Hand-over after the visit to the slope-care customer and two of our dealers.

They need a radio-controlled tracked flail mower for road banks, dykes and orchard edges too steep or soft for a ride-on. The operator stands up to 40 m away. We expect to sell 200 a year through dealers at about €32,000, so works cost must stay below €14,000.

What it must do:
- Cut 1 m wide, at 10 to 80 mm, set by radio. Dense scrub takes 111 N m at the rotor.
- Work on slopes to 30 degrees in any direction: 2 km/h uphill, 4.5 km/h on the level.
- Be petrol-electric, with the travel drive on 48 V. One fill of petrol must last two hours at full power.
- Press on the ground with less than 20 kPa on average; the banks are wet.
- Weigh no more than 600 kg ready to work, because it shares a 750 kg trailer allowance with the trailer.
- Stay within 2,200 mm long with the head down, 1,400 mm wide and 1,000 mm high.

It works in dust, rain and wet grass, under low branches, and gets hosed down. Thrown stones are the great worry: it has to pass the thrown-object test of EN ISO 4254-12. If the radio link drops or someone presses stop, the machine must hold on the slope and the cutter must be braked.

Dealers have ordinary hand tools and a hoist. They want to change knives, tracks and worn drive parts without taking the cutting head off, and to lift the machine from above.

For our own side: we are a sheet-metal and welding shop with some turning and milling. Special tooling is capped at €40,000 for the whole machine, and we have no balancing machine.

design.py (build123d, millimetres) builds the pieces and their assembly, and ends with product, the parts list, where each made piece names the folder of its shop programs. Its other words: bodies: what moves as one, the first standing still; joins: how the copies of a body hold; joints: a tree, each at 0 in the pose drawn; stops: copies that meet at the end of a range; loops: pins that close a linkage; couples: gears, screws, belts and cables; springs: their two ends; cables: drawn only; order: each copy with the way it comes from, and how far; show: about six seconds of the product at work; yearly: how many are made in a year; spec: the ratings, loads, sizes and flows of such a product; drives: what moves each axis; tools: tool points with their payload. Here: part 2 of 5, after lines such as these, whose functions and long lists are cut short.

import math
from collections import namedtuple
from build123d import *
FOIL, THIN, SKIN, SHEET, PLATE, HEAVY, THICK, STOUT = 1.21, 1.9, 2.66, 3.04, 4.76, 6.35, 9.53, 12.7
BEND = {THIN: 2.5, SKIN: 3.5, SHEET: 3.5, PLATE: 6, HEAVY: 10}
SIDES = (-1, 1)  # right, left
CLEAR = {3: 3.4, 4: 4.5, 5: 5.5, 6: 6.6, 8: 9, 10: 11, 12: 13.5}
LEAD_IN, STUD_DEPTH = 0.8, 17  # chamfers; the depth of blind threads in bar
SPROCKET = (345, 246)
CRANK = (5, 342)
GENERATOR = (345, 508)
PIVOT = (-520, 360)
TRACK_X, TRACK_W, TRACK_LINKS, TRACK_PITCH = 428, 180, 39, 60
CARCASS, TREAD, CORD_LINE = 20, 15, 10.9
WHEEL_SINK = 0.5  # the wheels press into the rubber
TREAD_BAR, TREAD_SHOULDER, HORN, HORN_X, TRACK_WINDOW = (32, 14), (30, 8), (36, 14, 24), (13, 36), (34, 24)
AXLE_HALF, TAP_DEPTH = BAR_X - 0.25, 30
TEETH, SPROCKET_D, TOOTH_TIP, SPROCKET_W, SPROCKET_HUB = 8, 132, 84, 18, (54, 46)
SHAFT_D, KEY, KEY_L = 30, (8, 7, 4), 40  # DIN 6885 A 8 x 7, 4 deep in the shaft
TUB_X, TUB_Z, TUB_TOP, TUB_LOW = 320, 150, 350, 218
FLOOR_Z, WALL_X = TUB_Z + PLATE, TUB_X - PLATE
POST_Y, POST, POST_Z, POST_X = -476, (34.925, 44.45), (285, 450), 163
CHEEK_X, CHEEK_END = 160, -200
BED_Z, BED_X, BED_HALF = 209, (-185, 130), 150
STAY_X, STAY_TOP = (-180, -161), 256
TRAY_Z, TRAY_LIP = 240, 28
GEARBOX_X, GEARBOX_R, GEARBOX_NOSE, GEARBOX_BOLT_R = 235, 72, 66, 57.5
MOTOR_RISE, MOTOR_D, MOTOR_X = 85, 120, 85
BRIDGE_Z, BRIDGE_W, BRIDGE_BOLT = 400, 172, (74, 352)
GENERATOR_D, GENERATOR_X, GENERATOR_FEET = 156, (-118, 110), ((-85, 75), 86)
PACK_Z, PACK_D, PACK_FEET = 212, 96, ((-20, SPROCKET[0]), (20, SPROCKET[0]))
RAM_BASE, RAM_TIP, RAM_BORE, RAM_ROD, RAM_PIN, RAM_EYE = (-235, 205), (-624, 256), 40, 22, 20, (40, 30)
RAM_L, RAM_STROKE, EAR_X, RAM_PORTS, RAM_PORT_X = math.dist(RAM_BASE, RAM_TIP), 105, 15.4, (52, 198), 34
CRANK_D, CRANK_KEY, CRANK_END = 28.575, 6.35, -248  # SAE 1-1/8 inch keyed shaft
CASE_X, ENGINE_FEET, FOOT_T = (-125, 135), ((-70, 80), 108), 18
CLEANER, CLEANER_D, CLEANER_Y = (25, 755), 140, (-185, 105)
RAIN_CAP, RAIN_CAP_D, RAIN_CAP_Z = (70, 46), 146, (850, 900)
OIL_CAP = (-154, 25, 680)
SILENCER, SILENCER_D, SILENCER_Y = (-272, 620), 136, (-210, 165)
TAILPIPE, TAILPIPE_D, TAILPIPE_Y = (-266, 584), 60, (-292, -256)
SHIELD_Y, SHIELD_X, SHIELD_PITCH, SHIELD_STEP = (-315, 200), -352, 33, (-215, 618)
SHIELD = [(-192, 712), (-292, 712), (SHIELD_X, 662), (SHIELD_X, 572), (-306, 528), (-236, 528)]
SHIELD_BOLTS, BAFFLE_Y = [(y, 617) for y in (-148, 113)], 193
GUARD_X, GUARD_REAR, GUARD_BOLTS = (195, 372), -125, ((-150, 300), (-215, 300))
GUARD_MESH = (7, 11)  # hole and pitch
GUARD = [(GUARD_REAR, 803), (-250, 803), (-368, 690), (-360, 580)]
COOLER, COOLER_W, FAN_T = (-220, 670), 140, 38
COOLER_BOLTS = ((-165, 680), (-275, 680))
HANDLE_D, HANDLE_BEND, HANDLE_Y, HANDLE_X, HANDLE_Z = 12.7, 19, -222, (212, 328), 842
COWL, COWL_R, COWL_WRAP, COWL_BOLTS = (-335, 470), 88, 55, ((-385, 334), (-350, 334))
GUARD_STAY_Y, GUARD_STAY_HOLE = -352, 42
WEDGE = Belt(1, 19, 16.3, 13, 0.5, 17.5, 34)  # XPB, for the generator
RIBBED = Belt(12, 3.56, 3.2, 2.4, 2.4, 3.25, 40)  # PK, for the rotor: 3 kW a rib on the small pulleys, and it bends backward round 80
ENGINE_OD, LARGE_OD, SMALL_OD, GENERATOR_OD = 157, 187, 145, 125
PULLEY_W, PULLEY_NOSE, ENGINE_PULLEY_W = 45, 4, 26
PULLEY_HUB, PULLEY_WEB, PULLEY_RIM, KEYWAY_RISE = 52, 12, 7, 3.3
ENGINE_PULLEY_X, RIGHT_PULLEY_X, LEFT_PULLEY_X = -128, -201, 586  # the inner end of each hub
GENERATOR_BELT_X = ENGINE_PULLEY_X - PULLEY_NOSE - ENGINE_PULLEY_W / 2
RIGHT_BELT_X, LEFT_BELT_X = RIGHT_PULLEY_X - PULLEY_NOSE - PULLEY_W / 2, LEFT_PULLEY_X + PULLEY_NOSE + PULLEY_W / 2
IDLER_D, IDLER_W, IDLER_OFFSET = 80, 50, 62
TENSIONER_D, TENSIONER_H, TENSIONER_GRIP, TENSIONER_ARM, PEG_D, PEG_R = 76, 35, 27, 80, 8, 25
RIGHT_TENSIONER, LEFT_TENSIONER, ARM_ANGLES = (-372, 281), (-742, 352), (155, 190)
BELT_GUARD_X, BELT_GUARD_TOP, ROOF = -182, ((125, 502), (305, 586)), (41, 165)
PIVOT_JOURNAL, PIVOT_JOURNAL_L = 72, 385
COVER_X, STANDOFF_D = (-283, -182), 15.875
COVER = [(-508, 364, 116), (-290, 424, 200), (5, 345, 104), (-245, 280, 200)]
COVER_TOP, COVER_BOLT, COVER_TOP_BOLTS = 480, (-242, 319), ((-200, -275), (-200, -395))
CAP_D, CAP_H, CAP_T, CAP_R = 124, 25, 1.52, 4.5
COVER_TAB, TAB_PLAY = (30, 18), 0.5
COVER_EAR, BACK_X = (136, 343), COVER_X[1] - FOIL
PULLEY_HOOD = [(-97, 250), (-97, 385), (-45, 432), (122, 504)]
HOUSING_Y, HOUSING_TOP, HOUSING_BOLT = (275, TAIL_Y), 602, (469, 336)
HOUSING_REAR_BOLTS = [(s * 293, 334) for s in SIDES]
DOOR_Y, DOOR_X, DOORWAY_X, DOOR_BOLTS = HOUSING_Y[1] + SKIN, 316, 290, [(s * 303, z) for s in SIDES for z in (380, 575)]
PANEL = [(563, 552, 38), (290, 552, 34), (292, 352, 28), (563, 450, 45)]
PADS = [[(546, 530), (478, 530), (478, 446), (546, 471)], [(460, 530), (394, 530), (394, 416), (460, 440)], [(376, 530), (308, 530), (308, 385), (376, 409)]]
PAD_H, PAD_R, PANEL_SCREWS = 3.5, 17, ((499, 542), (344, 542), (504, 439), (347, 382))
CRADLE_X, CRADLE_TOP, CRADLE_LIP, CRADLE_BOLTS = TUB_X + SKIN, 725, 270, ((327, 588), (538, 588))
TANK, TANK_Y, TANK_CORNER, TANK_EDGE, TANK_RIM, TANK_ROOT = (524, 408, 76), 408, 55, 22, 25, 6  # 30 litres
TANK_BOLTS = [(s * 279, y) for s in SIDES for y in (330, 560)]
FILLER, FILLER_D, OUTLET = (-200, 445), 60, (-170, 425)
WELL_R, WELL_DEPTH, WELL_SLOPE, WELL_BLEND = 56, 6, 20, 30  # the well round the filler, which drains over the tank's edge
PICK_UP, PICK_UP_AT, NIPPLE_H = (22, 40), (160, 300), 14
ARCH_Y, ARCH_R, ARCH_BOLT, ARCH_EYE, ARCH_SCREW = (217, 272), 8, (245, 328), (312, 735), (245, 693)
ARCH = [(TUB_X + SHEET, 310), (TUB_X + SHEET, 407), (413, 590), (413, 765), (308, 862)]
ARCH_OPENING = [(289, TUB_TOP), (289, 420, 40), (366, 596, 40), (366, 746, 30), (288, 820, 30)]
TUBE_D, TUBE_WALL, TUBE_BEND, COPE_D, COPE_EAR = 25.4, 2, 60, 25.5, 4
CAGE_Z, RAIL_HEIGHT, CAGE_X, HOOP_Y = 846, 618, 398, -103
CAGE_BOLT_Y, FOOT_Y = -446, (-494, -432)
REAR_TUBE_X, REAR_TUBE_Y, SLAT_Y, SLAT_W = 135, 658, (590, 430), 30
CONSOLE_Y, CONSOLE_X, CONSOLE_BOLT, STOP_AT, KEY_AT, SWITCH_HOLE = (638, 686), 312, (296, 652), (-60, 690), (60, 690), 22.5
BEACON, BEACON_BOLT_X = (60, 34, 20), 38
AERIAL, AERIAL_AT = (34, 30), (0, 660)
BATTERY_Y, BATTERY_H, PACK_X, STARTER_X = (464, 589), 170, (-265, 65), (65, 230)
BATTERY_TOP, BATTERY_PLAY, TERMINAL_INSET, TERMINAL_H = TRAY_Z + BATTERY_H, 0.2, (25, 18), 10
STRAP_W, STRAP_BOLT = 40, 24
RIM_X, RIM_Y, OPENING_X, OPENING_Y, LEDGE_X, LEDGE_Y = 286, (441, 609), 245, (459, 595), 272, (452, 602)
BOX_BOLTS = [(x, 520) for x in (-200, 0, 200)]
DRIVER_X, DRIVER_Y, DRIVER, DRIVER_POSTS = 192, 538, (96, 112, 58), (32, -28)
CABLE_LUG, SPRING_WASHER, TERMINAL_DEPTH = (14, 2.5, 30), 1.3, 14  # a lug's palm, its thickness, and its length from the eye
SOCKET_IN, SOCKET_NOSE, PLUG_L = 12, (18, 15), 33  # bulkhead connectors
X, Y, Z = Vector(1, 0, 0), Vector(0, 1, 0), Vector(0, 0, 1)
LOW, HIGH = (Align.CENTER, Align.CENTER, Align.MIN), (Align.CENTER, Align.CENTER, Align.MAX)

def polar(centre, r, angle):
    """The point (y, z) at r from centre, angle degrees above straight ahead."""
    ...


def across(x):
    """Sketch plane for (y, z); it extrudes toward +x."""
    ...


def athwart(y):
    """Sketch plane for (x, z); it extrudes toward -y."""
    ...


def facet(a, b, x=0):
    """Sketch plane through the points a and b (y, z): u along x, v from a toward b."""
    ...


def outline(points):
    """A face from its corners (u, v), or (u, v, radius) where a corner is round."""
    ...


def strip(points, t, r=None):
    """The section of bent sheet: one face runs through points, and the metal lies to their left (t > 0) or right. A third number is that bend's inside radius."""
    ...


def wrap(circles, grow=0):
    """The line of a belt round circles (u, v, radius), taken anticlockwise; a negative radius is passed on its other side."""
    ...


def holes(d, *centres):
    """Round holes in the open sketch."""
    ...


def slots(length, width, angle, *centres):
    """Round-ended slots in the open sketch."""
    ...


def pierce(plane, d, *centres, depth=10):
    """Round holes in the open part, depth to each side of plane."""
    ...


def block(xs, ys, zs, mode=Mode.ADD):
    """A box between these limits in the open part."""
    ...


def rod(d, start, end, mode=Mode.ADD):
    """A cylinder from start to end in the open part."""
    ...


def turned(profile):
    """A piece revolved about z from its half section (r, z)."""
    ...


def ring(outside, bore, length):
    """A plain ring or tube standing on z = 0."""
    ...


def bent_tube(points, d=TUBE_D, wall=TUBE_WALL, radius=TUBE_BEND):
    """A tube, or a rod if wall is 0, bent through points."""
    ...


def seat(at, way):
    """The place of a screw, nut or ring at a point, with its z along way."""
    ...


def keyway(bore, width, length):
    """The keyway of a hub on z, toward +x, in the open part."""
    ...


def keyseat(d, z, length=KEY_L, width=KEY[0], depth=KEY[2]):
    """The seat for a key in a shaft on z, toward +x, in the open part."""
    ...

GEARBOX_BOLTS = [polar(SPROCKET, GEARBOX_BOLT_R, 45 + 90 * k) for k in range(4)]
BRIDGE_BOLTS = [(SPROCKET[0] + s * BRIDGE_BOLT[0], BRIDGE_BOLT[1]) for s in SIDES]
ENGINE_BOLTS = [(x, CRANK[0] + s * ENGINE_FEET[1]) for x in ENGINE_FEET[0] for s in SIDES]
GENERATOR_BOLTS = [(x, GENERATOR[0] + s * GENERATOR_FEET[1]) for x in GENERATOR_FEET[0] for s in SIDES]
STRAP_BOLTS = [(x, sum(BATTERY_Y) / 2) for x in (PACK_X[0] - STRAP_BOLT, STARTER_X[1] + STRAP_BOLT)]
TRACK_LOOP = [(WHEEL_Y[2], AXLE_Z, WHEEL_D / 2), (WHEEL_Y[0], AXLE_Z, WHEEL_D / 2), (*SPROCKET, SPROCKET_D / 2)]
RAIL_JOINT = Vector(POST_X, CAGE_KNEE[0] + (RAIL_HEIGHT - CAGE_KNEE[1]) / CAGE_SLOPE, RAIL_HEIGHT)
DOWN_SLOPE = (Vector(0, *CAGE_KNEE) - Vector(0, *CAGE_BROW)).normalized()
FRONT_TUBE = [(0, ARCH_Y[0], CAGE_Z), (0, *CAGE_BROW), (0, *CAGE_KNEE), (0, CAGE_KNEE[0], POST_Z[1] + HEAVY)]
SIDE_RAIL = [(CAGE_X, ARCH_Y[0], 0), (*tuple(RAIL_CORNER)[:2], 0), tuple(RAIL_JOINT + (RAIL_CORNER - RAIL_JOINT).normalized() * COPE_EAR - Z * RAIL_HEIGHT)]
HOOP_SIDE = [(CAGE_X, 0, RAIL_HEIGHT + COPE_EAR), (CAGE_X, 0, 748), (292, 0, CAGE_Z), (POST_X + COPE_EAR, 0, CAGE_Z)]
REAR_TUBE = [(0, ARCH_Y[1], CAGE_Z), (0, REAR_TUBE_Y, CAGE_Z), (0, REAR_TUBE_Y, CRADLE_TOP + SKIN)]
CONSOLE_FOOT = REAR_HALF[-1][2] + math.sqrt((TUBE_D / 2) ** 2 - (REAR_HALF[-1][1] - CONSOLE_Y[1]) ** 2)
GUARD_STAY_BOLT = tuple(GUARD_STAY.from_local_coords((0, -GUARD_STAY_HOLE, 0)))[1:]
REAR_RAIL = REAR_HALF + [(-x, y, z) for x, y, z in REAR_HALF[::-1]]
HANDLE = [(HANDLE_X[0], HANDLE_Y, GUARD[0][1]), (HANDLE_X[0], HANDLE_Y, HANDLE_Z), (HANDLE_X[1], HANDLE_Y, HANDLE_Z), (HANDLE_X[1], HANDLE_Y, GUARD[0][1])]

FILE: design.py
def make_track():
    """Rubber track 180 x 60 x 39: windows for the teeth, guide horns inside, staggered bars outside."""
    cord = wrap(TRACK_LOOP, CORD_LINE)
    first = cord.param_at_point((SPROCKET[0], SPROCKET[1] + SPROCKET_D / 2 + CORD_LINE))

    def links(shift):
        spots = [(first + (k + shift) / TRACK_LINKS) % 1 for k in range(TRACK_LINKS)]
        return [Plane.YZ.location * Plane(cord.position_at(s), x_dir=cord.tangent_at(s), z_dir=Z).location for s in spots]  # x along the track, y inward

    root, top = CORD_LINE - CARCASS + 3, CORD_LINE - CARCASS - TREAD
    with BuildPart() as horn:
        with BuildSketch():
            add(outline([(-HORN[0] / 2, CORD_LINE - 3), (HORN[0] / 2, CORD_LINE - 3), (HORN[1] / 2, CORD_LINE + HORN[2]), (-HORN[1] / 2, CORD_LINE + HORN[2])]))
        extrude(amount=(HORN_X[1] - HORN_X[0]) / 2, both=True)
    with BuildPart() as bar:
        with BuildSketch(Plane.XY.offset(HORN_X[0])):
            add(outline([(-TREAD_BAR[0] / 2, root), (-TREAD_BAR[1] / 2, top + 0.5), (0, top), (TREAD_BAR[1] / 2, top + 0.5), (TREAD_BAR[0] / 2, root)]))
        extrude(amount=TRACK_W / 2 - HORN_X[0])
        with BuildSketch(Plane.YZ):
            add(outline([(top, TRACK_W / 2 - TREAD_SHOULDER[0]), (top + TREAD_SHOULDER[1], TRACK_W / 2), (top, TRACK_W / 2)]))
        extrude(amount=TREAD_BAR[0], both=True, mode=Mode.SUBTRACT)
    with BuildPart() as track:
        with BuildSketch(Plane.YZ):
            add(Face(wrap(TRACK_LOOP, CARCASS)))
            add(Face(wrap([(y, z, r - WHEEL_SINK) for y, z, r in TRACK_LOOP[:2]] + TRACK_LOOP[2:])), mode=Mode.SUBTRACT)
        extrude(amount=TRACK_W / 2, both=True)
        with Locations(*links(0)):
            Box(TRACK_WINDOW[0], 2 * CARCASS, TRACK_WINDOW[1], mode=Mode.SUBTRACT)
        with Locations(*[place * Pos(0, 0, side * (HORN_X[0] + HORN_X[1]) / 2) for place in links(0.5) for side in SIDES]):
            add(horn.part)
        with Locations(*[place * Rot(0, 90 - 90 * side, 0) for side in SIDES for place in links(0.5 + side / 4)]):
            add(bar.part)
    return track.part


# ---------------------------------------------------------------- track drives, generator, hydraulics
def make_gearmotor():
    """Gearbox, motor and brake. z is the output's axis, from the tub wall outward; the motor lies above it, toward +x."""
    inner, reach = GEARBOX_X - WALL_X, TRACK_X - SPROCKET_HUB[1] / 2 - WALL_X - 3
    with BuildPart() as case:
        with BuildSketch():
            add(Face(wrap([(0, 0, GEARBOX_R), (MOTOR_RISE, 0, MOTOR_D / 2 + 2)])))
        extrude(amount=inner)
        with BuildSketch(Plane.XY.offset(inner)):
            with Locations((BRIDGE_BOLT[1] - SPROCKET[1], 0)):
                RectangleRounded(40, BRIDGE_W, 10)
        extrude(amount=18)
        rod(MOTOR_D, (MOTOR_RISE, 0, inner), (MOTOR_RISE, 0, MOTOR_X + 36 - WALL_X))
        rod(MOTOR_D - 24, (MOTOR_RISE, 0, MOTOR_X + 36 - WALL_X), (MOTOR_RISE, 0, MOTOR_X - WALL_X))
        Cylinder(GEARBOX_NOSE / 2, reach, align=LOW)
        rod(38.2, (0, 0, -40), (0, 0, reach), Mode.SUBTRACT)
        pierce(Plane.XY, 10, *GEARBOX_HOLES, depth=22)
        pierce(Plane.XY.offset(inner), 8, *GEARBOX_EARS, depth=18)
    return case.part


GEARBOX_HOLES = [(z - SPROCKET[1], y - SPROCKET[0]) for y, z in GEARBOX_BOLTS]
GEARBOX_EARS = [(z - SPROCKET[1], y - SPROCKET[0]) for y, z in BRIDGE_BOLTS]
OUTPUT_END = TRACK_X + SPROCKET_HUB[1] / 2 - WALL_X - 1


def make_gearmotor_shaft():
    shoulder = TRACK_X - SPROCKET_HUB[1] / 2 - WALL_X
    with BuildPart() as shaft:
        add(turned([(0, -39.9), (19, -39.9), (19, shoulder), (SHAFT_D / 2, shoulder), (SHAFT_D / 2, OUTPUT_END - 1), (SHAFT_D / 2 - 1, OUTPUT_END), (6, OUTPUT_END), (6, OUTPUT_END - TAP_DEPTH), (0, OUTPUT_END - TAP_DEPTH)]))
        keyseat(SHAFT_D, TRACK_X - WALL_X)
    return shaft.part


def make_bridge():
    """Ties the two gearboxes together and carries the generator, which slides in its slots to tension the belt."""
    foot = BRIDGE_BOLT[1] - 16
    with BuildPart() as bridge:
        with BuildSketch(athwart(SPROCKET[0] + BRIDGE_W / 2)):
            add(strip([(GEARBOX_X, foot), (GEARBOX_X, BRIDGE_Z + PLATE), (-GEARBOX_X, BRIDGE_Z + PLATE), (-GEARBOX_X, foot)], PLATE))
        extrude(amount=BRIDGE_W)
        with BuildSketch(Plane.XY.offset(BRIDGE_Z)):
            with Locations((sum(GENERATOR_FEET[0]) / 2, GENERATOR[0])):
                RectangleRounded(200, 2 * GENERATOR_FEET[1] + 36, 10)  # the generator's bolts stand clear of its body
        extrude(amount=PLATE)
        pierce(across(0), MOTOR_D + 3, (SPROCKET[0], SPROCKET[1] + MOTOR_RISE), depth=GEARBOX_X)
        pierce(across(0), CLEAR[8], *BRIDGE_BOLTS, depth=GEARBOX_X)
        pierce(Plane.XY.offset(BRIDGE_Z), CLEAR[8], *GENERATOR_BOLTS)
        with BuildSketch(Plane.XY.offset(BRIDGE_Z)):
            with Locations((GENERATOR_BELT_X, SPROCKET[0] - BRIDGE_W / 2)):
                RectangleRounded(36, 110, 8)  # the belt passes here
        extrude(amount=PLATE, mode=Mode.SUBTRACT)
        pierce(Plane.XY.offset(BRIDGE_Z), 28, *[(side * DRIVER_X, SPROCKET[0]) for side in SIDES])  # for the motors' plugs
    return bridge.part


def make_belt_guard():
    """Stands on the bridge and keeps hands from the generator's belt."""
    deck, edge = BRIDGE_Z + PLATE, SPROCKET[0] - BRIDGE_W / 2 - 2
    with BuildPart() as guard:
        with BuildSketch(across(BELT_GUARD_X)):
            low, high = BELT_GUARD_TOP
            add(outline([(low[0], 298, 8), (edge, 370, 5), (edge, deck), (412, deck), (412, high[1], 60), (*high, 60), (*low, 4)]))
            holes(CLEAR[6], COVER_EAR)
        extrude(amount=SHEET)
    return guard.part


def make_belt_roof():
    """Lies along the guard's upper edge, over the belt."""
    with BuildPart() as roof:
        block((0, ROOF[0]), (4, ROOF[1]), (-THIN, 0))
    return roof.part


def make_generator():
    foot = BRIDGE_Z + PLATE
    with BuildPart() as generator:
        rod(GENERATOR_D - 12, (GENERATOR_X[0], *GENERATOR), (GENERATOR_X[1], *GENERATOR))
        for x in (-55, -35, -15, 5, 25, 45):
            rod(GENERATOR_D, (x - 4, *GENERATOR), (x + 4, *GENERATOR))
        block((-62, 52), (GENERATOR[0] - 36, GENERATOR[0] + 36), (foot, GENERATOR[1] - 50))
        with BuildSketch(Plane.XY.offset(foot)):
            with Locations((sum(GENERATOR_FEET[0]) / 2, GENERATOR[0])):
                RectangleRounded(190, 2 * GENERATOR_FEET[1] + 44, 8)
            slots(30, CLEAR[8], 90, *GENERATOR_BOLTS)
        extrude(amount=8)
        rod(25.2, (GENERATOR_X[0], *GENERATOR), (GENERATOR_X[0] + 60, *GENERATOR), Mode.SUBTRACT)
    return generator.part


def rib_middles(belt):
    return [(k - (belt.ribs - 1) / 2) * belt.pitch for k in range(belt.ribs)]


def pulley_rim(od, start, width, belt):
    """The half section (r, z) of a rim with the V grooves for a belt."""
    floor, root = belt.width / 2 - belt.depth * math.tan(math.radians(belt.angle / 2)), od / 2 - belt.depth
    middles = [start + width / 2 + u for u in rib_middles(belt)]
    grooves = [p for z in middles for p in ((od / 2, z - belt.width / 2), (root, z - floor), (root, z + floor), (od / 2, z + belt.width / 2))]
    return [(od / 2 - LEAD_IN, start), (od / 2, start + LEAD_IN), *grooves, (od / 2, start + width - LEAD_IN), (od / 2 - LEAD_IN, start + width)]


def make_generator_rotor():
    """With its pulley; z = 0 is the generator's drive end."""
    start = GENERATOR_X[0] - GENERATOR_BELT_X - ENGINE_PULLEY_W / 2
    return turned([(0, -59.9), (12.5, -59.9), (12.5, start), *pulley_rim(GENERATOR_OD, start, ENGINE_PULLEY_W, WEDGE), (0, start + ENGINE_PULLEY_W)])


def make_power_pack():
    """Motor, oil tank and valve block. Its float valve joins both ports to the tank, so that the head rides on its skids."""
    axis = SPROCKET[0], PACK_Z
    with BuildPart() as pack:
        block((-35, 35), (axis[0] - 48, axis[0] + 48), (FLOOR_Z, PACK_Z + 48))
        rod(PACK_D - 12, (35, *axis), (185, *axis))
        rod(PACK_D, (-35, *axis), (-190, *axis))
        pierce(Plane.XY.offset(FLOOR_Z), 10, *PACK_FEET, depth=22)
    return pack.part


def make_ram_barrel():
    with BuildPart() as barrel:
        add(turned([(0, 38), (23, 38), (25, 40), (25, 213), (23, 215), (RAM_ROD / 2 + 0.05, 215), (RAM_ROD / 2 + 0.05, 189), (RAM_BORE / 2, 189), (RAM_BORE / 2, 163.9 - RAM_STROKE), (0, 163.9 - RAM_STROKE)]))
        rod(RAM_EYE[0], (-RAM_EYE[1] / 2, 0, 0), (RAM_EYE[1] / 2, 0, 0))
        block((-RAM_EYE[1] / 2, RAM_EYE[1] / 2), (-15, 15), (0, 39))
        pierce(Plane.YZ, RAM_PIN + 0.15, (0, 0), depth=20)
        for z in RAM_PORTS:
            rod(20, (22, 0, z), (RAM_PORT_X, 0, z))  # G1/4
    return barrel.part


def make_ram_rod():
    with BuildPart() as ram:
        rod(RAM_BORE - 0.1, (0, 0, 164), (0, 0, 188.9))
        rod(RAM_ROD, (0, 0, 188), (0, 0, RAM_L - 14))
        rod(RAM_EYE[0], (-RAM_EYE[1] / 2, 0, RAM_L), (RAM_EYE[1] / 2, 0, RAM_L))
        pierce(Plane.YZ, RAM_PIN + 0.15, (0, RAM_L), depth=20)
    return ram.part


# ---------------------------------------------------------------- engine
def bank(side):
    """The plane of one cylinder of the 90 degree twin: z runs out along its bore."""
    return Plane((0, *CRANK), x_dir=X, z_dir=Y * side + Z)


EXHAUST_PORTS = [bank(side).from_local_coords((-88, -36 * side, 232)) for side in SIDES]
CRANKCASE = [(-90, -133), (90, -133), (92, -85, 20), (128, 20, 40), (60, 160, 30), (-60, 160, 30), (-128, 20, 40), (-92, -85, 20)]


def crankcase_body():
    with BuildPart() as body:
        with BuildSketch(across(CASE_X[0])):
            with Locations(CRANK):
                add(outline(CRANKCASE))
        extrude(amount=CASE_X[1] - CASE_X[0])
    return body.part


def make_crankcase():
    with BuildPart() as case:
        add(crankcase_body())
        block((-95, 105), (CRANK[0] - 125, CRANK[0] + 125), (BED_Z, BED_Z + FOOT_T))
        with BuildSketch(across(CASE_X[0])):
            with Locations(CRANK):
                with Locations(*[(y, 148) for y in (-45, 0, 45)], (-78, 100), (78, 100), (-72, -112), (72, -112)):
                    RegularPolygon(6, 6, major_radius=False)  # the cover's bolts
        extrude(amount=-6)
        pierce(Plane.XY.offset(BED_Z), 10, *ENGINE_BOLTS, depth=FOOT_T)
        pierce(across(CASE_X[0]), 45.2, CRANK, depth=120)
    return case.part


def make_engine_top():
    """Finned cylinders, valve covers, fan housing, starter and intake."""
    with BuildPart() as top:
        for side in SIDES:
            with Locations(bank(side)):
                with Locations((0, 0, 100)):
                    Box(150, 84, 150, align=LOW)
                with Locations(*[(0, 0, z) for z in range(150, 246, 16)]):
                    Box(176, 108, 6, align=LOW)
            with BuildSketch(bank(side).offset(250)):
                RectangleRounded(140, 92, 22)
            extrude(amount=30, taper=12)
        for port in EXHAUST_PORTS:
            rod(40, port, port + X * 20)
        with BuildSketch(across(CASE_X[1])):
            add(Face(wrap([(*CRANK, 122), (CRANK[0] + 135, 520, 70), (CRANK[0] - 135, 520, 70)])))
        extrude(amount=52)
        rod(240, (CASE_X[1], *CRANK), (255, *CRANK))
        rod(190, (255, *CRANK), (272, *CRANK))
        rod(68, (0, CRANK[0] + 162, 345), (CASE_X[1], CRANK[0] + 162, 345))
        block((100, CASE_X[1] + 30), (CRANK[0] + 110, CRANK[0] + 170), (320, 400))
        with BuildSketch(Plane.XY.offset(480)):
            with Locations((30, CRANK[0])):
                RectangleRounded(220, 250, 40)
        extrude(amount=150)
        block((-15, 65), (-85, 60), (630, CLEANER[1] - CLEANER_D / 2))
        add(crankcase_body(), mode=Mode.SUBTRACT)
    return top.part


def make_air_cleaner():
    """Cyclone drum with its end cap, rain cap and the hose to the carburettor."""
    (x, z), (front, rear), r = CLEANER, CLEANER_Y, CLEANER_D / 2
    with BuildPart() as cleaner:
        with Locations(seat((x, front, z), Y)):
            add(turned([(0, 0), (48, 0, 3), (50, 8), (r - 2, 9, 5), (r, 56), (r + 4, 56), (r + 4, 76), (r, 76), (r, rear - front - 20, 8), (40, rear - front), (0, rear - front)]))
            Box(44, 3, 3)
            Box(3, 44, 3)
            with Locations(Pos(0, 0, 50)):
                with PolarLocations(r + 3, 3, start_angle=60):
                    Box(10, 16, 40)  # the cap's latches
        with Locations((*RAIN_CAP, RAIN_CAP_Z[0])):
            add(turned([(0, -70), (26, -70), (26, 0), (RAIN_CAP_D / 2, 0), (RAIN_CAP_D / 2, 14, 8), (28, RAIN_CAP_Z[1] - RAIN_CAP_Z[0], 24), (0, RAIN_CAP_Z[1] - RAIN_CAP_Z[0])]))
        add(bent_tube([(x, rear - 10, z - 12), (x, rear + 42, z - 12), (-100, rear + 42, z - 26), (-100, -20, z - 26), (-48, -70, 680), (-48, -70, 630)], 58, 0, 36))
        rod(40, (x, front + 34, z - 50), (x, front + 34, z - r - 32))  # dust valve
    return cleaner.part


def make_cleaner_band():
    return ring(CLEANER_D + 4, CLEANER_D, 18)


def make_dipstick_tube():
    (x, y, z), foot = OIL_CAP, CRANK[1] + CRANKCASE[4][1]
    return bent_tube([(-112, y, foot), (-112, y, foot + 50), (x, y, z - 30), OIL_CAP], 16, 0, 40)


def make_oil_cap():
    return turned([(0, 0), (12, 0, 3), (12, 24, 8), (0, 24)])


def make_silencer():
    (x, z), r = SILENCER, SILENCER_D / 2
    with BuildPart() as silencer:
        with Locations(seat((x, SILENCER_Y[0], z), Y)):
            length = SILENCER_Y[1] - SILENCER_Y[0]
            add(turned([(0, 0), (r, 0, 14), (r, length, 14), (0, length)]))
        for side, port in zip(SIDES, EXHAUST_PORTS):
            add(bent_tube([port, (-120, port.Y, port.Z), (-120, port.Y - side * 25, z - 20), (x + 30, port.Y - side * 25, z - 20)], 32, 0, 28))
        (pipe_x, pipe_z), (long, short) = TAILPIPE, TAILPIPE_Y
        rod(TAILPIPE_D, (pipe_x, SILENCER_Y[0] + 20, pipe_z), (pipe_x, long, pipe_z))
        rod(TAILPIPE_D - 4, (pipe_x, SILENCER_Y[0] + 15, pipe_z), (pipe_x, long, pipe_z), Mode.SUBTRACT)
        with BuildSketch(across(pipe_x)):
            add(outline([(long - 1, pipe_z - TAILPIPE_D / 2), (short, pipe_z + TAILPIPE_D / 2 + 1), (long - 1, pipe_z + TAILPIPE_D / 2 + 1)]))
        extrude(amount=TAILPIPE_D, both=True, mode=Mode.SUBTRACT)
        for y, height in SHIELD_BOLTS:
            rod(16, (x, y, height), (SHIELD_X + THIN, y, height))
        pierce(across(SHIELD_X), 6, *SHIELD_BOLTS, depth=16)
    return silencer.part


def make_crankshaft():
    """z = 0 is the crankcase's face."""
    shoulder, end = CASE_X[0] - ENGINE_PULLEY_X, CASE_X[0] - CRANK_END
    with BuildPart() as shaft:
        add(turned([(0, -119.9), (22.5, -119.9), (22.5, shoulder), (CRANK_D / 2, shoulder), (CRANK_D / 2, end - 1), (CRANK_D / 2 - 1, end), (6, end), (6, end - TAP_DEPTH), (0, end - TAP_DEPTH)]))
        keyseat(CRANK_D, (shoulder + end) / 2, 110, CRANK_KEY, CRANK_KEY / 2)
    return shaft.part


def pulley_dish(od, width, belt):
    """The cast recess in a pulley's outer face, from rim to hub."""
    end, rim, floor = PULLEY_NOSE + width, od / 2 - belt.depth - PULLEY_RIM, PULLEY_NOSE + PULLEY_WEB
    return [(rim, end), (rim - 2, floor, 5), (PULLEY_HUB / 2 + 2, floor, 5), (PULLEY_HUB / 2, end)]


def pulley(od, bore, width, belt, key):
    with BuildPart() as wheel:
        end, hub = PULLEY_NOSE + width, bore / 2 + 5
        add(turned([(bore / 2 + LEAD_IN, 0), (hub, 0), (hub, PULLEY_NOSE), *pulley_rim(od, PULLEY_NOSE, width, belt), *pulley_dish(od, width, belt), (bore / 2, end), (bore / 2, LEAD_IN)]))
        keyway(bore, key, end)
    return wheel.part


def make_engine_pulley():
    return pulley(ENGINE_OD, CRANK_D, ENGINE_PULLEY_W, WEDGE, CRANK_KEY)


def make_large_pulley():
    return pulley(LARGE_OD, SHAFT_D, PULLEY_W, RIBBED, KEY[0])


def make_small_pulley():
    return pulley(SMALL_OD, SHAFT_D, PULLEY_W, RIBBED, KEY[0])


CLUTCH_X = ENGINE_PULLEY_X - PULLEY_NOSE - ENGINE_PULLEY_W
CLUTCH_RIM = CLUTCH_X - RIGHT_BELT_X - PULLEY_W / 2


def make_clutch_pulley():
    """Hub, armature and pulley of the electromagnetic clutch."""
    with BuildPart() as clutch:
        add(turned([(CRANK_D / 2, 0), (27, 0), (27, 3.9), (22, 3.9), (22, 25), (76, 25), (76, CLUTCH_RIM - 5), (50, CLUTCH_RIM - 5), (50, CLUTCH_RIM), *pulley_rim(SMALL_OD, CLUTCH_RIM, PULLEY_W, RIBBED), (CRANK_D / 2, CLUTCH_RIM + PULLEY_W)]))
        keyway(CRANK_D, CRANK_KEY, CLUTCH_RIM + PULLEY_W)
    return clutch.part


def make_clutch_field():
    """The coil, with the forked tab that the stay holds."""
    with BuildPart() as field:
        with BuildSketch(Plane.XY.offset(4)):
            Circle(72)
            with Locations((-80, 0)):
                Rectangle(40, 30)
            with Locations((-100, 0)):
                Rectangle(2 * (STAY_TOP + 102 - CRANK[1]), HEAVY + 0.6, mode=Mode.SUBTRACT)
            Circle(22.05, mode=Mode.SUBTRACT)
        extrude(amount=8)
        with BuildSketch(Plane.XY.offset(12)):
            Circle(72)
            Circle(22.05, mode=Mode.SUBTRACT)
        extrude(amount=12.9)
    return field.part


def make_belt(circles, belt):
    """A wedge or ribbed belt, lying about x = 0."""
    path, top = Plane.YZ * wrap(circles), belt.width / 2
    toe, half = top - belt.height * math.tan(math.radians(belt.angle / 2)), rib_middles(belt)[-1] + top
    with BuildPart() as piece:
        with BuildSketch(Plane(path @ 0, x_dir=X, z_dir=path % 0)):
            add(outline([(half, -belt.back), (-half, -belt.back), *[p for u in rib_middles(belt) for p in ((u - top, 0), (u - toe, belt.height), (u + toe, belt.height), (u + top, 0))]]))
            mirror(about=Plane.XZ, mode=Mode.REPLACE)
        sweep(path=path)
    return piece.part


def make_tensioner():
    """Spring case, arm and the idler's journal. z = 0 is the face that it is bolted to, where a peg takes the spring's torque."""
    with BuildPart() as tensioner:
        Cylinder(TENSIONER_D / 2, TENSIONER_H, align=LOW)
        with BuildSketch(Plane.XY.offset(TENSIONER_H)):
            add(Face(wrap([(0, 0, TENSIONER_D / 2 - 6), (TENSIONER_ARM, 0, 16)])))
        extrude(amount=-13)
        rod(20, (TENSIONER_ARM, 0, TENSIONER_H), (TENSIONER_ARM, 0, IDLER_OFFSET + 14))
        rod(28, (TENSIONER_ARM, 0, IDLER_OFFSET - 8), (TENSIONER_ARM, 0, IDLER_OFFSET + 8))
        rod(PEG_D, (-PEG_R, 0, 0), (-PEG_R, 0, -5))
        rod(28, (0, 0, TENSIONER_GRIP), (0, 0, TENSIONER_H), Mode.SUBTRACT)
        pierce(Plane.XY, CLEAR[12], (0, 0), depth=TENSIONER_H)
    return tensioner.part


def make_idler_rim():
    half = [(14.05, 8.1), (10.1, 8.1), (10.1, 11), (IDLER_D / 2 - 5, 11), (IDLER_D / 2 - 3, IDLER_W / 2), (IDLER_D / 2, IDLER_W / 2)]
    return turned([(r, -z) for r, z in half] + half[::-1])


def make_tensioner_pad():
    """Welded on the left side plate, it brings the idler into the belt's line."""
    with BuildPart() as pad:
        Cylinder(TENSIONER_D / 2, STOUT, align=LOW)
        pierce(Plane.XY, 12, (0, 0), depth=STOUT)
        pierce(Plane.XY, PEG_D + 0.5, (-PEG_R, 0), depth=STOUT)
    return pad.part


# ---------------------------------------------------------------- covers and guards
def band(circles, x, width):
    """A strip rolled round circles; its seam lies on the lowest straight run."""
    line = wrap(circles, -THIN / 2).edges().filter_by(GeomType.LINE).sort_by(Axis.Y)[0]
    with BuildPart() as piece:
        with BuildSketch(across(x)):
            add(Face(wrap(circles)))
            add(Face(wrap(circles, -THIN)), mode=Mode.SUBTRACT)
            with Locations(Plane(line @ 0.5, x_dir=line % 0.5, z_dir=Z).location):
                Rectangle(0.6, 4 * THIN, mode=Mode.SUBTRACT)
        extrude(amount=width)
    return piece.part


def make_cover_band():
    with BuildPart() as piece:
        add(band(COVER, COVER_X[0] + THIN, BACK_X - COVER_X[0] - THIN))
        pierce(Plane.XY.offset(COVER_TOP), CLEAR[8], *COVER_TOP_BOLTS)
    return piece.part


def make_cover_back():
    """Closes the cover's inner side. Its ear is screwed to the belt guard, and its slotted fin screens the generator's belt."""
    (y, z), (start, end) = COVER_EAR, PULLEY_HOOD[2:]
    with BuildPart() as back:
        with BuildSketch(across(BACK_X)):
            add(Face(wrap(COVER)))
            add(outline([(CRANK[0], z - 14), (y + 14, z - 14, 12), (y + 14, z + 14, 12), (y - 4, z + 20), (y - 4, end[1] + 9, 4), (start[0], start[1] + 4)]))
            for k in range(5):
                slots(28 + 16 * k, 8, 90, (66 + 13 * k, 454 - 2.5 * k))
            holes(CLEAR[6], COVER_EAR)
            holes(PIVOT_JOURNAL + 6, PIVOT)
            holes(TENSIONER_D + 4, RIGHT_TENSIONER)
            holes(STANDOFF_D + 4, COVER_BOLT)
            holes(158, CRANK)
            with Locations((-335, COVER_TOP)):
                Rectangle(166, 32, mode=Mode.SUBTRACT)  # passes over the cheek's flange
        extrude(amount=FOIL)
    return back.part


def make_pulley_hood():
    """Reaches from the cover's back to the crankcase, ahead of and over clutch and engine pulley."""
    with BuildPart() as hood:
        with BuildSketch(across(COVER_X[1])):
            add(strip(PULLEY_HOOD, THIN))
        extrude(amount=ENGINE_PULLEY_X - COVER_X[1])
    return hood.part


def make_cover_face():
    with BuildPart() as face:
        with BuildSketch(across(COVER_X[0])):
            add(Face(wrap(COVER)))
            slots(56, 7, 58, *[(-361 - 30 * k, 416) for k in range(5)])
            slots(54, 7, -70, *[(-372 - 30 * k, 285 + 5.5 * k) for k in range(5)])
            holes(CLEAR[8], COVER_BOLT)
            holes(CAP_D - 14, CRANK)
        extrude(amount=THIN)
    return face.part


def make_cover_tab():
    """Locates the cover's face in its band, so that the face comes off alone for a change of belt."""
    with BuildPart() as tab:
        with BuildSketch():
            add(outline([(0, -COVER_TAB[0] / 2), (COVER_TAB[1], 3 - COVER_TAB[0] / 2, 4), (COVER_TAB[1], COVER_TAB[0] / 2 - 3, 4), (0, COVER_TAB[0] / 2)]))
        extrude(amount=SHEET)
    return tab.part


COVER_TABS = [Plane((COVER_X[0] + THIN, *tuple(run @ 0.5)[:2]), x_dir=X, z_dir=(0, *tuple(Z.cross(run % 0.5))[:2])).location
              for run in wrap(COVER, -THIN - TAB_PLAY).edges().filter_by(GeomType.LINE)]
CAP = [(CAP_D / 2, 0), (CAP_D / 2, CAP_H), (0, CAP_H)]


def make_cover_cap():
    with BuildPart() as cap:
        with BuildSketch(Plane.XZ):
            add(strip(CAP, CAP_T, CAP_R))
        revolve(axis=Axis.Z)
    return cap.part


def make_cowl():
    """The round front cover over the lift cylinder, open below."""
    with BuildPart() as cowl:
        with BuildSketch(across(SHEET - CHEEK_X)):
            with Locations(COWL):
                Circle(COWL_R)
                Circle(COWL_R - THIN, mode=Mode.SUBTRACT)
            add(outline([COWL, polar(COWL, 2 * COWL_R, -COWL_WRAP), polar(COWL, 2 * COWL_R, 180 + COWL_WRAP)]), mode=Mode.SUBTRACT)
        extrude(amount=WALL_X + CHEEK_X - 2 * SHEET)
    return cowl.part


def make_cowl_end():
    with BuildPart() as end:
        with BuildSketch(Plane.YZ):
            add(Face(wrap([(*COWL, COWL_R), *[(*bolt, 14) for bolt in COWL_BOLTS], (-312, 356, -20)])))
            holes(CLEAR[6], *COWL_BOLTS)
        extrude(amount=SHEET)
    return end.part


def make_shield():
    """Folded round the silencer, with rows of windows; its upper half reaches on over the tailpipe."""
    length = SHIELD_Y[1] - SHIELD_Y[0]
    rows = ([(20, 22, 15), (50, 22, 15), (79, 20, 15)], [(39, 56, 15)], [(22, 24, 15), (68, 24, 12)], [(32, 38, 12)], [(38, 36, 12)])  # on each facet: middle, height and count
    with BuildPart() as shield:
        with BuildSketch(athwart(SHIELD_Y[1])):
            add(strip(SHIELD, THIN))
        extrude(amount=length)
        block((SHIELD_X - 1, SHIELD[0][0]), (SHIELD_Y[0], SHIELD_STEP[0]), (SHIELD[-1][1] - 1, SHIELD_STEP[1]), Mode.SUBTRACT)
        for a, b, windows in zip(SHIELD, SHIELD[1:], rows):
            way = Vector(b[0] - a[0], 0, b[1] - a[1])
            with BuildSketch(Plane((a[0], SHIELD_Y[1], a[1]), x_dir=Y, z_dir=Y.cross(way))):
                for middle, height, count in windows:
                    with Locations(*[(-24 - k * SHIELD_PITCH, middle) for k in range(count)]):
                        RectangleRounded(SHIELD_PITCH - 7, height, 3)
            extrude(amount=2 * THIN, both=True, mode=Mode.SUBTRACT)
        pierce(across(SHIELD_X), CLEAR[6], *SHIELD_BOLTS)
    return shield.part


def make_shield_end():
    """Closes the shield's front above the tailpipe."""
    (inner, _), bottom = SHIELD[0], SHIELD_STEP[1]
    with BuildPart() as end:
        with BuildSketch(athwart(SHIELD_Y[0])):
            add(outline([SHIELD[0], (*SHIELD[1], BEND[THIN] + THIN), (*SHIELD[2], BEND[THIN] + THIN), (SHIELD_X, bottom), (inner, bottom)]))
            for k, height in enumerate((76, 76, 76, 62, 36)):
                with Locations((inner - 19 - 30 * k, bottom + 9 + height / 2)):
                    RectangleRounded(23, height, 3, mode=Mode.SUBTRACT)
        extrude(amount=THIN)
    return end.part


def make_shield_baffle():
    """Keeps the silencer's heat from the tank."""
    corners = [SHIELD[0], *[(*corner, BEND[THIN] + THIN) for corner in SHIELD[1:-1]], SHIELD[-1], (SHIELD[0][0], 560)]
    with BuildPart() as baffle:
        with BuildSketch(athwart(BAFFLE_Y)):
            add(outline(corners))
            add(strip(SHIELD, THIN), mode=Mode.SUBTRACT)
        extrude(amount=THIN)
    return baffle.part


def make_guard_screen():
    """The perforated top and front of the oil cooler's guard."""
    middle, width = sum(GUARD_X) / 2, GUARD_X[1] - GUARD_X[0] - THIN - SHEET
    with BuildPart() as screen:
        with BuildSketch(across(GUARD_X[0] + THIN)):
            add(strip(GUARD, THIN))
        extrude(amount=width)
        for a, b, count in ((GUARD[1], GUARD[2], 13), (GUARD[2], GUARD[3], 8)):
            with BuildSketch(facet(a, b, middle)):
                with Locations((0, math.dist(a, b) / 2)):
                    with GridLocations(GUARD_MESH[1], GUARD_MESH[1], 14, count):
                        Circle(GUARD_MESH[0] / 2)
            extrude(amount=2 * THIN, both=True, mode=Mode.SUBTRACT)
    return screen.part


def make_guard_side():
    with BuildPart() as side:
        with BuildSketch(across(GUARD_X[0])):
            add(outline([GUARD[0], (*GUARD[1], 4), (*GUARD[2], 4), GUARD[3], (GUARD_REAR, GUARD[3][1], 5)]))
            slots(96, 8, 90, *[(-143 - 16 * k, 742) for k in range(7)])
            slots(44, 8, 90, *[(-255 - 16 * k, 716) for k in range(4)])
            holes(CLEAR[8], GUARD_STAY_BOLT)
        extrude(amount=THIN)
    return side.part


def make_guard_stay():
    """Welded under the left front tube, whose axis is z, it steadies the guard."""
    wall = GUARD_X[0] - POST_X
    with BuildPart() as stay:
        with BuildSketch():
            add(strip([(wall, -GUARD_STAY_HOLE - 13), (wall, -TUBE_D / 2), (-8, -TUBE_D / 2)], PLATE))
        extrude(amount=20, both=True)
        pierce(across(wall), CLEAR[8], (-GUARD_STAY_HOLE, 0))
    return stay.part

def make_guard_leg():
    """The guard's outer wall, joggled in to the tub."""
    with BuildPart() as leg:
        with BuildSketch(athwart(GUARD_REAR)):
            add(strip([(TUB_X + SHEET, 282), (TUB_X + SHEET, 345), (GUARD_X[1], 400), (GUARD_X[1], GUARD[0][1])], SHEET))
        extrude(amount=GUARD_REAR - GUARD[2][0])
        with BuildSketch(across(TUB_X)):
            add(outline([GUARD[0], (*GUARD[1], 4), (*GUARD[2], 4), (*GUARD[3], 20), (-240, 420, 10), (-240, 282), (GUARD_REAR, 282)]))
            holes(CLEAR[8], *GUARD_BOLTS)
            holes(CLEAR[6], *COOLER_BOLTS)
            for z in range(COOLER[1] - 60, COOLER[1] + 61, 15):
                slots(80 if abs(z - COOLER_BOLTS[0][1]) < 15 else COOLER_W - 8, 9, 0, (COOLER[0], z))  # the cooler's air leaves here
        extrude(amount=GUARD_X[1] - TUB_X, mode=Mode.INTERSECT)
    return leg.part


def make_guard_handle():
    return bent_tube(HANDLE, HANDLE_D, 0, HANDLE_BEND)


COOLER_X = GUARD_X[1] - SHEET - 21


def make_oil_cooler():
    face, (y, z), half = GUARD_X[1] - SHEET, COOLER, COOLER_W / 2
    with BuildPart() as cooler:
        block((COOLER_X - 13, COOLER_X + 13), (y - half, y + half), (z - half, z + half))
        for side in SIDES:
            rod(26, (COOLER_X, y - half - 2, z + side * half), (COOLER_X, y + half + 15, z + side * half))
        for bolt in COOLER_BOLTS:
            rod(16, (face - 10, *bolt), (face, *bolt))
        pierce(across(face), 6, *COOLER_BOLTS, depth=14)
    return cooler.part


def make_cooler_fan():
    """Draws air through the guard's screen and blows it out through the core."""
    with BuildPart() as fan:
        with BuildSketch():
            RectangleRounded(COOLER_W, COOLER_W, 8)
            Circle(COOLER_W / 2 - 3, mode=Mode.SUBTRACT)
            Circle(26)
        extrude(amount=FAN_T)
        with BuildSketch(Plane.XY.offset(FAN_T)):
            with GridLocations(10, 0, 13, 1):
                Rectangle(2, COOLER_W - 4)  # finger guard
        extrude(amount=-3)
    return fan.part


# ---------------------------------------------------------------- rear housing and tank
def make_left_housing():
    """A side wall of the rear housing; the door is screwed to its flange."""
    front, rear = HOUSING_Y
    with BuildPart() as housing:
        with BuildSketch(Plane.XY.offset(HOUSING_TOP)):
            add(strip([(DOORWAY_X, rear), (TUB_X, rear), (TUB_X, front)], SKIN))
        extrude(amount=TUB_TOP - HOUSING_TOP)
        with BuildSketch(across(TUB_X)):
            with Locations((HOUSING_BOLT[0], TUB_TOP - 4)):
                RectangleRounded(36, 48, 10)
        extrude(amount=SKIN)
        with BuildSketch(athwart(DOOR_Y)):
            x, z = HOUSING_REAR_BOLTS[1]
            add(outline([(x - 13, z - 13, 6), (x + 13, z - 13, 6), (x + 13, TUB_TOP), (x - 13, TUB_TOP, 3)]))
            holes(CLEAR[8], (x, z))
        extrude(amount=SKIN)
        with BuildSketch(across(TUB_X)):
            add(outline([(540, 526, 20), (312, 526, 20), (312, 388, 15), (540, 470, 20)]))  # service hatch
            with Locations((441, 566)):
                RectangleRounded(138, 18, 3)
        extrude(amount=SKIN, mode=Mode.SUBTRACT)
        pierce(across(TUB_X), CLEAR[8], HOUSING_BOLT)
        pierce(across(TUB_X), CLEAR[6], *CRADLE_BOLTS)
        pierce(across(TUB_X), CLEAR[5], *PANEL_SCREWS)
        pierce(athwart(rear), CLEAR[6], *DOOR_BOLTS[2:])
    return housing.part


def make_right_housing():
    return mirror(make_left_housing(), Plane.YZ)


def make_box_ledge():
    """The control box rests and slides on two of these, clear of the batteries."""
    with BuildPart() as ledge:
        block((0, TUB_X - LEDGE_X), LEDGE_Y, (-PLATE, 0))
    return ledge.part


def make_rear_door():
    """The control box draws out with it once its plugs are off, which the side hatches reach; the batteries then lift out behind."""
    with BuildPart() as door:
        with BuildSketch(athwart(DOOR_Y + SKIN)):
            with Locations((0, (TUB_TOP + HOUSING_TOP) / 2)):
                RectangleRounded(2 * DOOR_X, HOUSING_TOP - TUB_TOP - 2, 6)
            slots(100, 8, 0, *[(130 * (k - 1.5), z) for k in range(4) for z in (385, 405, 425)])
            holes(CLEAR[6], *BOX_BOLTS, *DOOR_BOLTS)
        extrude(amount=SKIN)
    return door.part


def panel_form(rise):
    """All that lies behind the embossed face, rise above the panel's back; it lies in (y, z) on the plane z = 0."""
    with BuildPart() as form:
        block((270, 583), (335, 572), (-10, rise))
        with BuildSketch(Plane.XY.offset(rise)):
            for pad in PADS:
                add(outline([(*corner, PAD_R) for corner in pad]))
            offset(amount=0.41 * rise + 0.1, kind=Kind.ARC)
        extrude(amount=PAD_H, taper=45)
        fillet(form.edges().group_by(Axis.Z)[-1], 3 + rise)
        fillet([e for e in form.edges().group_by(Axis.Z)[2] if e.length < 200], 3 + FOIL - rise)
    return form.part


def make_left_panel():
    with BuildPart() as panel:
        with BuildSketch():
            add(outline(PANEL))
            holes(CLEAR[5], *PANEL_SCREWS)
        extrude(amount=PAD_H + 2 * FOIL)
        add(panel_form(FOIL), mode=Mode.INTERSECT)
        add(panel_form(0), mode=Mode.SUBTRACT)
    return panel.part


def make_right_panel():
    return mirror(make_left_panel(), Plane.XY)


def make_left_cradle():
    foot, rear = CRADLE_BOLTS[0][1] - 13, CONSOLE_BOLT[1] + 14
    with BuildPart() as cradle:
        with BuildSketch(athwart(rear + 10)):
            add(strip([(CRADLE_X + SHEET, foot), (CRADLE_X + SHEET, CRADLE_TOP), (CRADLE_LIP, CRADLE_TOP)], SHEET))
        extrude(amount=rear + 10 - 290)
        with BuildSketch(across(CRADLE_LIP)):
            add(outline([(290, foot, 5), (565, foot, 5), (565, 640, 10), (600, 668, 5), (672, 644, 4), (672, 660, 4), (596, 684, 5), (600, 704, 6), (rear, 704, 4), (rear, CRADLE_TOP), (290, CRADLE_TOP)]))
            add(outline([(366, 696, 8), (509, 696, 8), (503, 632, 8), (362, 632, 8)]), mode=Mode.SUBTRACT)
            holes(CLEAR[6], *CRADLE_BOLTS)
        extrude(amount=60, mode=Mode.INTERSECT)
        pierce(Plane.XY.offset(CRADLE_TOP), CLEAR[6], *TANK_BOLTS[2:], CONSOLE_BOLT)
    return cradle.part


def make_right_cradle():
    return mirror(make_left_cradle(), Plane.YZ)


def filler_well(under):
    """What the well takes out of the tank's top, to a depth under its outer face."""
    slope, top = math.radians(WELL_SLOPE), TANK[2] - under
    foot = WELL_R + under * math.tan(slope / 2)
    brim = foot + WELL_DEPTH / math.tan(slope)
    half = [(foot, top - WELL_DEPTH, WELL_BLEND + under), (brim, top, WELL_BLEND - under), (brim + 12, top), (brim + 12, top + 5)]
    with BuildPart() as well:
        with BuildSketch(Plane.YZ):
            add(outline([(0, top - WELL_DEPTH), *half, (0, top + 5)]))
        revolve(axis=Axis.Z, revolution_arc=-180)
        with BuildSketch(Plane.YZ):
            add(outline(half + [(-p[0], *p[1:]) for p in half[::-1]]))
        extrude(amount=-TANK[0] / 2)
    return Pos(FILLER[0], FILLER[1] - TANK_Y) * well.part


def tank_form(skin, well=False):
    """All that lies under a drawn half of the tank, up to skin above its inner face."""
    width, length, depth = TANK
    with BuildPart() as form:
        block((-width / 2 - 70, width / 2 + 70), (-length / 2 - 70, length / 2 + 70), (-20, skin))
        with BuildSketch():
            RectangleRounded(width - 2 * (FOIL - skin), length - 2 * (FOIL - skin), TANK_CORNER - FOIL + skin)
        extrude(amount=depth - FOIL + skin)
        if well:
            add(filler_well(FOIL - skin), mode=Mode.SUBTRACT)
        fillet(form.edges().filter_by(lambda e: abs(e.center().Y - length / 2 + FOIL - skin) < 0.01).sort_by(Axis.Z)[-1], TANK_EDGE - FOIL + skin)  # runs on all round the top
        fillet([e for e in form.edges().group_by(Axis.Z)[2] if e.length < length + 50], TANK_ROOT + FOIL - skin)
    return form.part


TANK_HOLES = [(x, y - TANK_Y) for x, y in TANK_BOLTS]


def tank_half(turn, port, d, well=False):
    with BuildPart() as half:
        with BuildSketch():
            RectangleRounded(TANK[0] + 2 * TANK_RIM, TANK[1] + 2 * TANK_RIM - 12, TANK_CORNER + 12)
            holes(CLEAR[6], *TANK_HOLES)
            holes(d, (turn * port[0], port[1] - TANK_Y))
        extrude(amount=TANK[2])
        add(tank_form(FOIL, well), mode=Mode.INTERSECT)
        add(tank_form(0, well), mode=Mode.SUBTRACT)
    return half.part


def make_tank_top():
    return tank_half(1, FILLER, FILLER_D - 6, well=True)


def make_tank_bottom():
    return tank_half(-1, OUTLET, 8)


def make_filler_neck():
    return turned([(FILLER_D / 2 - 3, 0), (FILLER_D / 2 + 3, 0), (FILLER_D / 2 + 3, 1.5), (FILLER_D / 2, 1.5), (FILLER_D / 2, WELL_DEPTH + 18), (FILLER_D / 2 - 3, WELL_DEPTH + 18)])


def make_filler_cap():
    with BuildPart() as cap:
        add(turned([(FILLER_D / 2, 7), (47, 7), (47, 19, 3), (36, 24, 8), (0, 24), (0, 18), (FILLER_D / 2, 18)]))
        with PolarLocations(52, 10):
            Cylinder(9, 30, align=LOW, mode=Mode.SUBTRACT)
    return cap.part


def make_fuel_tap():
    with BuildPart() as tap:
        add(turned([(3, -NIPPLE_H), (3.9, -NIPPLE_H), (3.9, 0), (11, 0), (11, 3), (7, 3), (7, 14), (11, 14), (11, 34), (0, 34), (0, 28), (3, 28)]))
        rod(8, (0, 0, 24), (0, -28, 24))
        block((-3, 3), (10, 26), (17, 31))
        rod(4, (0, 0, 24), (0, -28, 24), Mode.SUBTRACT)
    return tap.part


def make_pick_up():
    """A weighted strainer on a soft hose: it slides to the tank's low side with the fuel."""
    r, length = PICK_UP[0] / 2, PICK_UP[1]
    return turned([(0, 0), (4, 0), (4, 10), (r, 12, 2), (r, length, 4), (0, length)])


# ---------------------------------------------------------------- arch and cage
def arch_section():
    return strip(ARCH + [(-x, z) for x, z in ARCH[::-1]], SHEET, ARCH_R)


def make_arch_band():
    front, rear = ARCH_Y
    with BuildPart() as arch:
        with BuildSketch(athwart(rear)):
            add(arch_section())
        extrude(amount=rear - front)
        for side in SIDES:
            with BuildSketch(across(side * ARCH[2][0])):
                add(outline([(rear, 680), (338, 722, 24), (338, 757, 16), (rear, 757)]))  # lifting eye
                holes(26, ARCH_EYE)
            extrude(amount=-side * SHEET)
            a, b = Vector(side * ARCH[3][0], 0, ARCH[3][1]), Vector(side * ARCH[4][0], 0, ARCH[4][1])
            with BuildSketch(Plane((a + b) / 2 + Y * sum(ARCH_Y) / 2, x_dir=Y, z_dir=Y.cross(b - a))):
                with GridLocations(0, 22, 1, 5):
                    SlotOverall(30, 9)
            extrude(amount=2 * SHEET, both=True, mode=Mode.SUBTRACT)
            with BuildSketch(Plane.XY.offset(ARCH[4][1])):
                with Locations((side * 250, sum(ARCH_Y) / 2)):
                    with GridLocations(18, 0, 4, 1):
                        SlotOverall(30, 8, rotation=90)
            extrude(amount=-SHEET, mode=Mode.SUBTRACT)
            pierce(across(side * TUB_X), CLEAR[10], ARCH_BOLT)
            pierce(across(side * ARCH[2][0]), CLEAR[6], ARCH_SCREW)
        pierce(Plane.XY.offset(ARCH[4][1]), CLEAR[5], *BEACON_SCREWS)
        pierce(Plane.XY.offset(ARCH[4][1]), 10.5, (0, sum(ARCH_Y) / 2))
    return arch.part


BEACON_SCREWS = [(s * BEACON_BOLT_X, sum(ARCH_Y) / 2) for s in SIDES]


def make_arch_face():
    with BuildPart() as face:
        with BuildSketch(Plane.XZ):
            outer = [(ARCH[0][0] - 1, TUB_TOP), *[(x - 1, z - (z > 600), ARCH_R + SHEET) for x, z in ARCH[1:]]]
            add(outline(outer + [(-p[0], *p[1:]) for p in outer[::-1] + ARCH_OPENING] + ARCH_OPENING[::-1]))
            add(arch_section(), mode=Mode.SUBTRACT)
        extrude(amount=-SHEET)
    return face.part


def cope(at, along):
    """Notches the open tube to sit on another tube."""
    rod(COPE_D, Vector(at) - along * 40, Vector(at) + along * 40, Mode.SUBTRACT)


def make_front_tube():
    return bent_tube(FRONT_TUBE)


def make_left_rail():
    with BuildPart() as rail:
        add(bent_tube(SIDE_RAIL))
        cope(RAIL_JOINT - Z * RAIL_HEIGHT, DOWN_SLOPE)
    return rail.part


def make_right_rail():
    return mirror(make_left_rail(), Plane.YZ)


def make_hoop_side():
    with BuildPart() as hoop:
        add(bent_tube(HOOP_SIDE))
        cope((CAGE_X, 0, RAIL_HEIGHT), Y)
        cope((POST_X, 0, CAGE_Z), Y)
    return hoop.part


def make_hoop_middle():
    with BuildPart() as hoop:
        with BuildSketch(Plane.YZ):
            Circle(TUBE_D / 2)
            Circle(TUBE_D / 2 - TUBE_WALL, mode=Mode.SUBTRACT)
        extrude(amount=POST_X - COPE_EAR, both=True)
        for side in SIDES:
            cope((side * POST_X, 0, 0), Y)
    return hoop.part


def make_rear_tube():
    return bent_tube(REAR_TUBE)


def make_rear_rail():
    return bent_tube(REAR_RAIL)


def make_slat():
    with BuildPart() as slat:
        with BuildSketch():
            Rectangle(2 * REAR_TUBE_X - TUBE_D, SLAT_W)
        extrude(amount=PLATE / 2, both=True)
    return slat.part


def make_front_plate():
    """v runs up the slope between the front tubes."""
    with BuildPart() as plate:
        with BuildSketch():
            half = [(112, 0, 5), (POST_X - TUBE_D / 2, 34), (POST_X - TUBE_D / 2, 132), (120, 132, 5), (92, 104, 5)]
            add(outline(half + [(-p[0], *p[1:]) for p in half[::-1]]))
            for side in SIDES:
                slots(20, 5, side * 25, *[(side * 132, 52 + 14 * k) for k in range(5)])
        extrude(amount=SKIN / 2, both=True)
    return plate.part


def make_console():
    """Carries the stop button, the key switch and the aerial, and holds the rear rail."""
    with BuildPart() as console:
        with BuildSketch(across(0)):
            add(strip([(CONSOLE_Y[1], CONSOLE_FOOT), (CONSOLE_Y[1], CRADLE_TOP + SKIN), (CONSOLE_Y[0], CRADLE_TOP + SKIN)], SKIN))
        extrude(amount=CONSOLE_X, both=True)
        pierce(Plane.XY.offset(CRADLE_TOP), CLEAR[6], *[(s * CONSOLE_BOLT[0], CONSOLE_BOLT[1]) for s in SIDES])
        pierce(athwart(CONSOLE_Y[1]), SWITCH_HOLE, STOP_AT, KEY_AT)
        pierce(Plane.XY.offset(CRADLE_TOP), SWITCH_HOLE, AERIAL_AT)
    return console.part


def make_cage_foot():
    with BuildPart() as foot:
        with BuildSketch():
            with Locations((0, sum(FOOT_Y) / 2)):
                RectangleRounded(34, FOOT_Y[1] - FOOT_Y[0], 5)
            holes(CLEAR[10], (0, CAGE_BOLT_Y))
        extrude(amount=HEAVY)
    return foot.part


def make_beacon():
    with BuildPart() as beacon:
        with BuildSketch():
            SlotOverall(2 * BEACON_BOLT_X + 16, BEACON[1])
            holes(CLEAR[5], *[(x, 0) for x, _ in BEACON_SCREWS])
        extrude(amount=4)
        with BuildSketch():
            RectangleRounded(BEACON[0], BEACON[1] - 2, 14)
        extrude(amount=BEACON[2])
        fillet(beacon.edges().group_by(Axis.Z)[-1], 11)
    return beacon.part


# ---------------------------------------------------------------- electrics
def make_stop_button():
    return turned([(0, -38), (9.5, -38), (9.5, -14), (11, -14), (11, 0), (15, 0), (15, 10), (9, 10), (9, 16), (20, 16), (20, 26, 7), (0, 28)])


def make_key_switch():
    with BuildPart() as switch:
        add(turned([(0, -38), (9.5, -38), (9.5, -14), (11, -14), (11, 0), (15, 0), (14, 8), (0, 8)]))
        block((-1.5, 1.5), (-10, 10), (8, 28))
    return switch.part


def make_switch_nut():
    with BuildPart() as nut:
        with BuildSketch():
            RegularPolygon(13.5, 6, major_radius=False)
            Circle(11, mode=Mode.SUBTRACT)
        extrude(amount=6)
    return nut.part


def make_aerial():
    r, height = AERIAL[0] / 2, AERIAL[1]
    return turned([(0, -14), (11, -14), (11, 0), (r, 0), (r, 6), (r - 6, height, 7), (0, height)])


def make_socket():
    """A keyed bulkhead connector with its seal; z = 0 is the wall's outer face."""
    r, length = SOCKET_NOSE[0] / 2, SOCKET_NOSE[1]
    return turned([(0, -SOCKET_IN), (11, -SOCKET_IN), (11, 0), (14, 0), (14, 3), (r, 3), (r, length), (0, length)])


def make_plug():
    r, length = SOCKET_NOSE[0] / 2, SOCKET_NOSE[1]
    return turned([(0, length), (r, length), (r, 5), (13, 5), (13, 22, 2), (9, 26), (9, PLUG_L), (0, PLUG_L)])


def terminals(xs):
    """The tops of a battery's two posts."""
    return [(x, BATTERY_Y[0] + TERMINAL_INSET[1], BATTERY_TOP + TERMINAL_H) for x in (xs[0] + TERMINAL_INSET[0], xs[1] - TERMINAL_INSET[0])]


def battery(xs):
    with BuildPart() as cell:
        block(xs, BATTERY_Y, (TRAY_Z, BATTERY_TOP))
        fillet(cell.edges(), 4)
        with Locations(*[(x, y, BATTERY_TOP) for x, y, _ in terminals(xs)]):
            Cylinder(8, TERMINAL_H, align=LOW)
        pierce(Plane.XY.offset(BATTERY_TOP + TERMINAL_H), 6, *[post[:2] for post in terminals(xs)], depth=TERMINAL_DEPTH)
    return cell.part


def make_drive_battery():
    return battery(PACK_X)


def make_starter_battery():
    return battery(STARTER_X)


def make_battery_strap():
    left, right = STARTER_X[1] + BATTERY_PLAY, PACK_X[0] - BATTERY_PLAY
    with BuildPart() as strap:
        with BuildSketch(athwart((sum(BATTERY_Y) + STRAP_W) / 2)):
            add(strip([(right - 38, TRAY_Z), (right, TRAY_Z), (right, BATTERY_TOP), (left, BATTERY_TOP), (left, TRAY_Z), (left + 38, TRAY_Z)], THIN))
        extrude(amount=STRAP_W)
        pierce(Plane.XY.offset(TRAY_Z), CLEAR[6], *STRAP_BOLTS)
    return strap.part
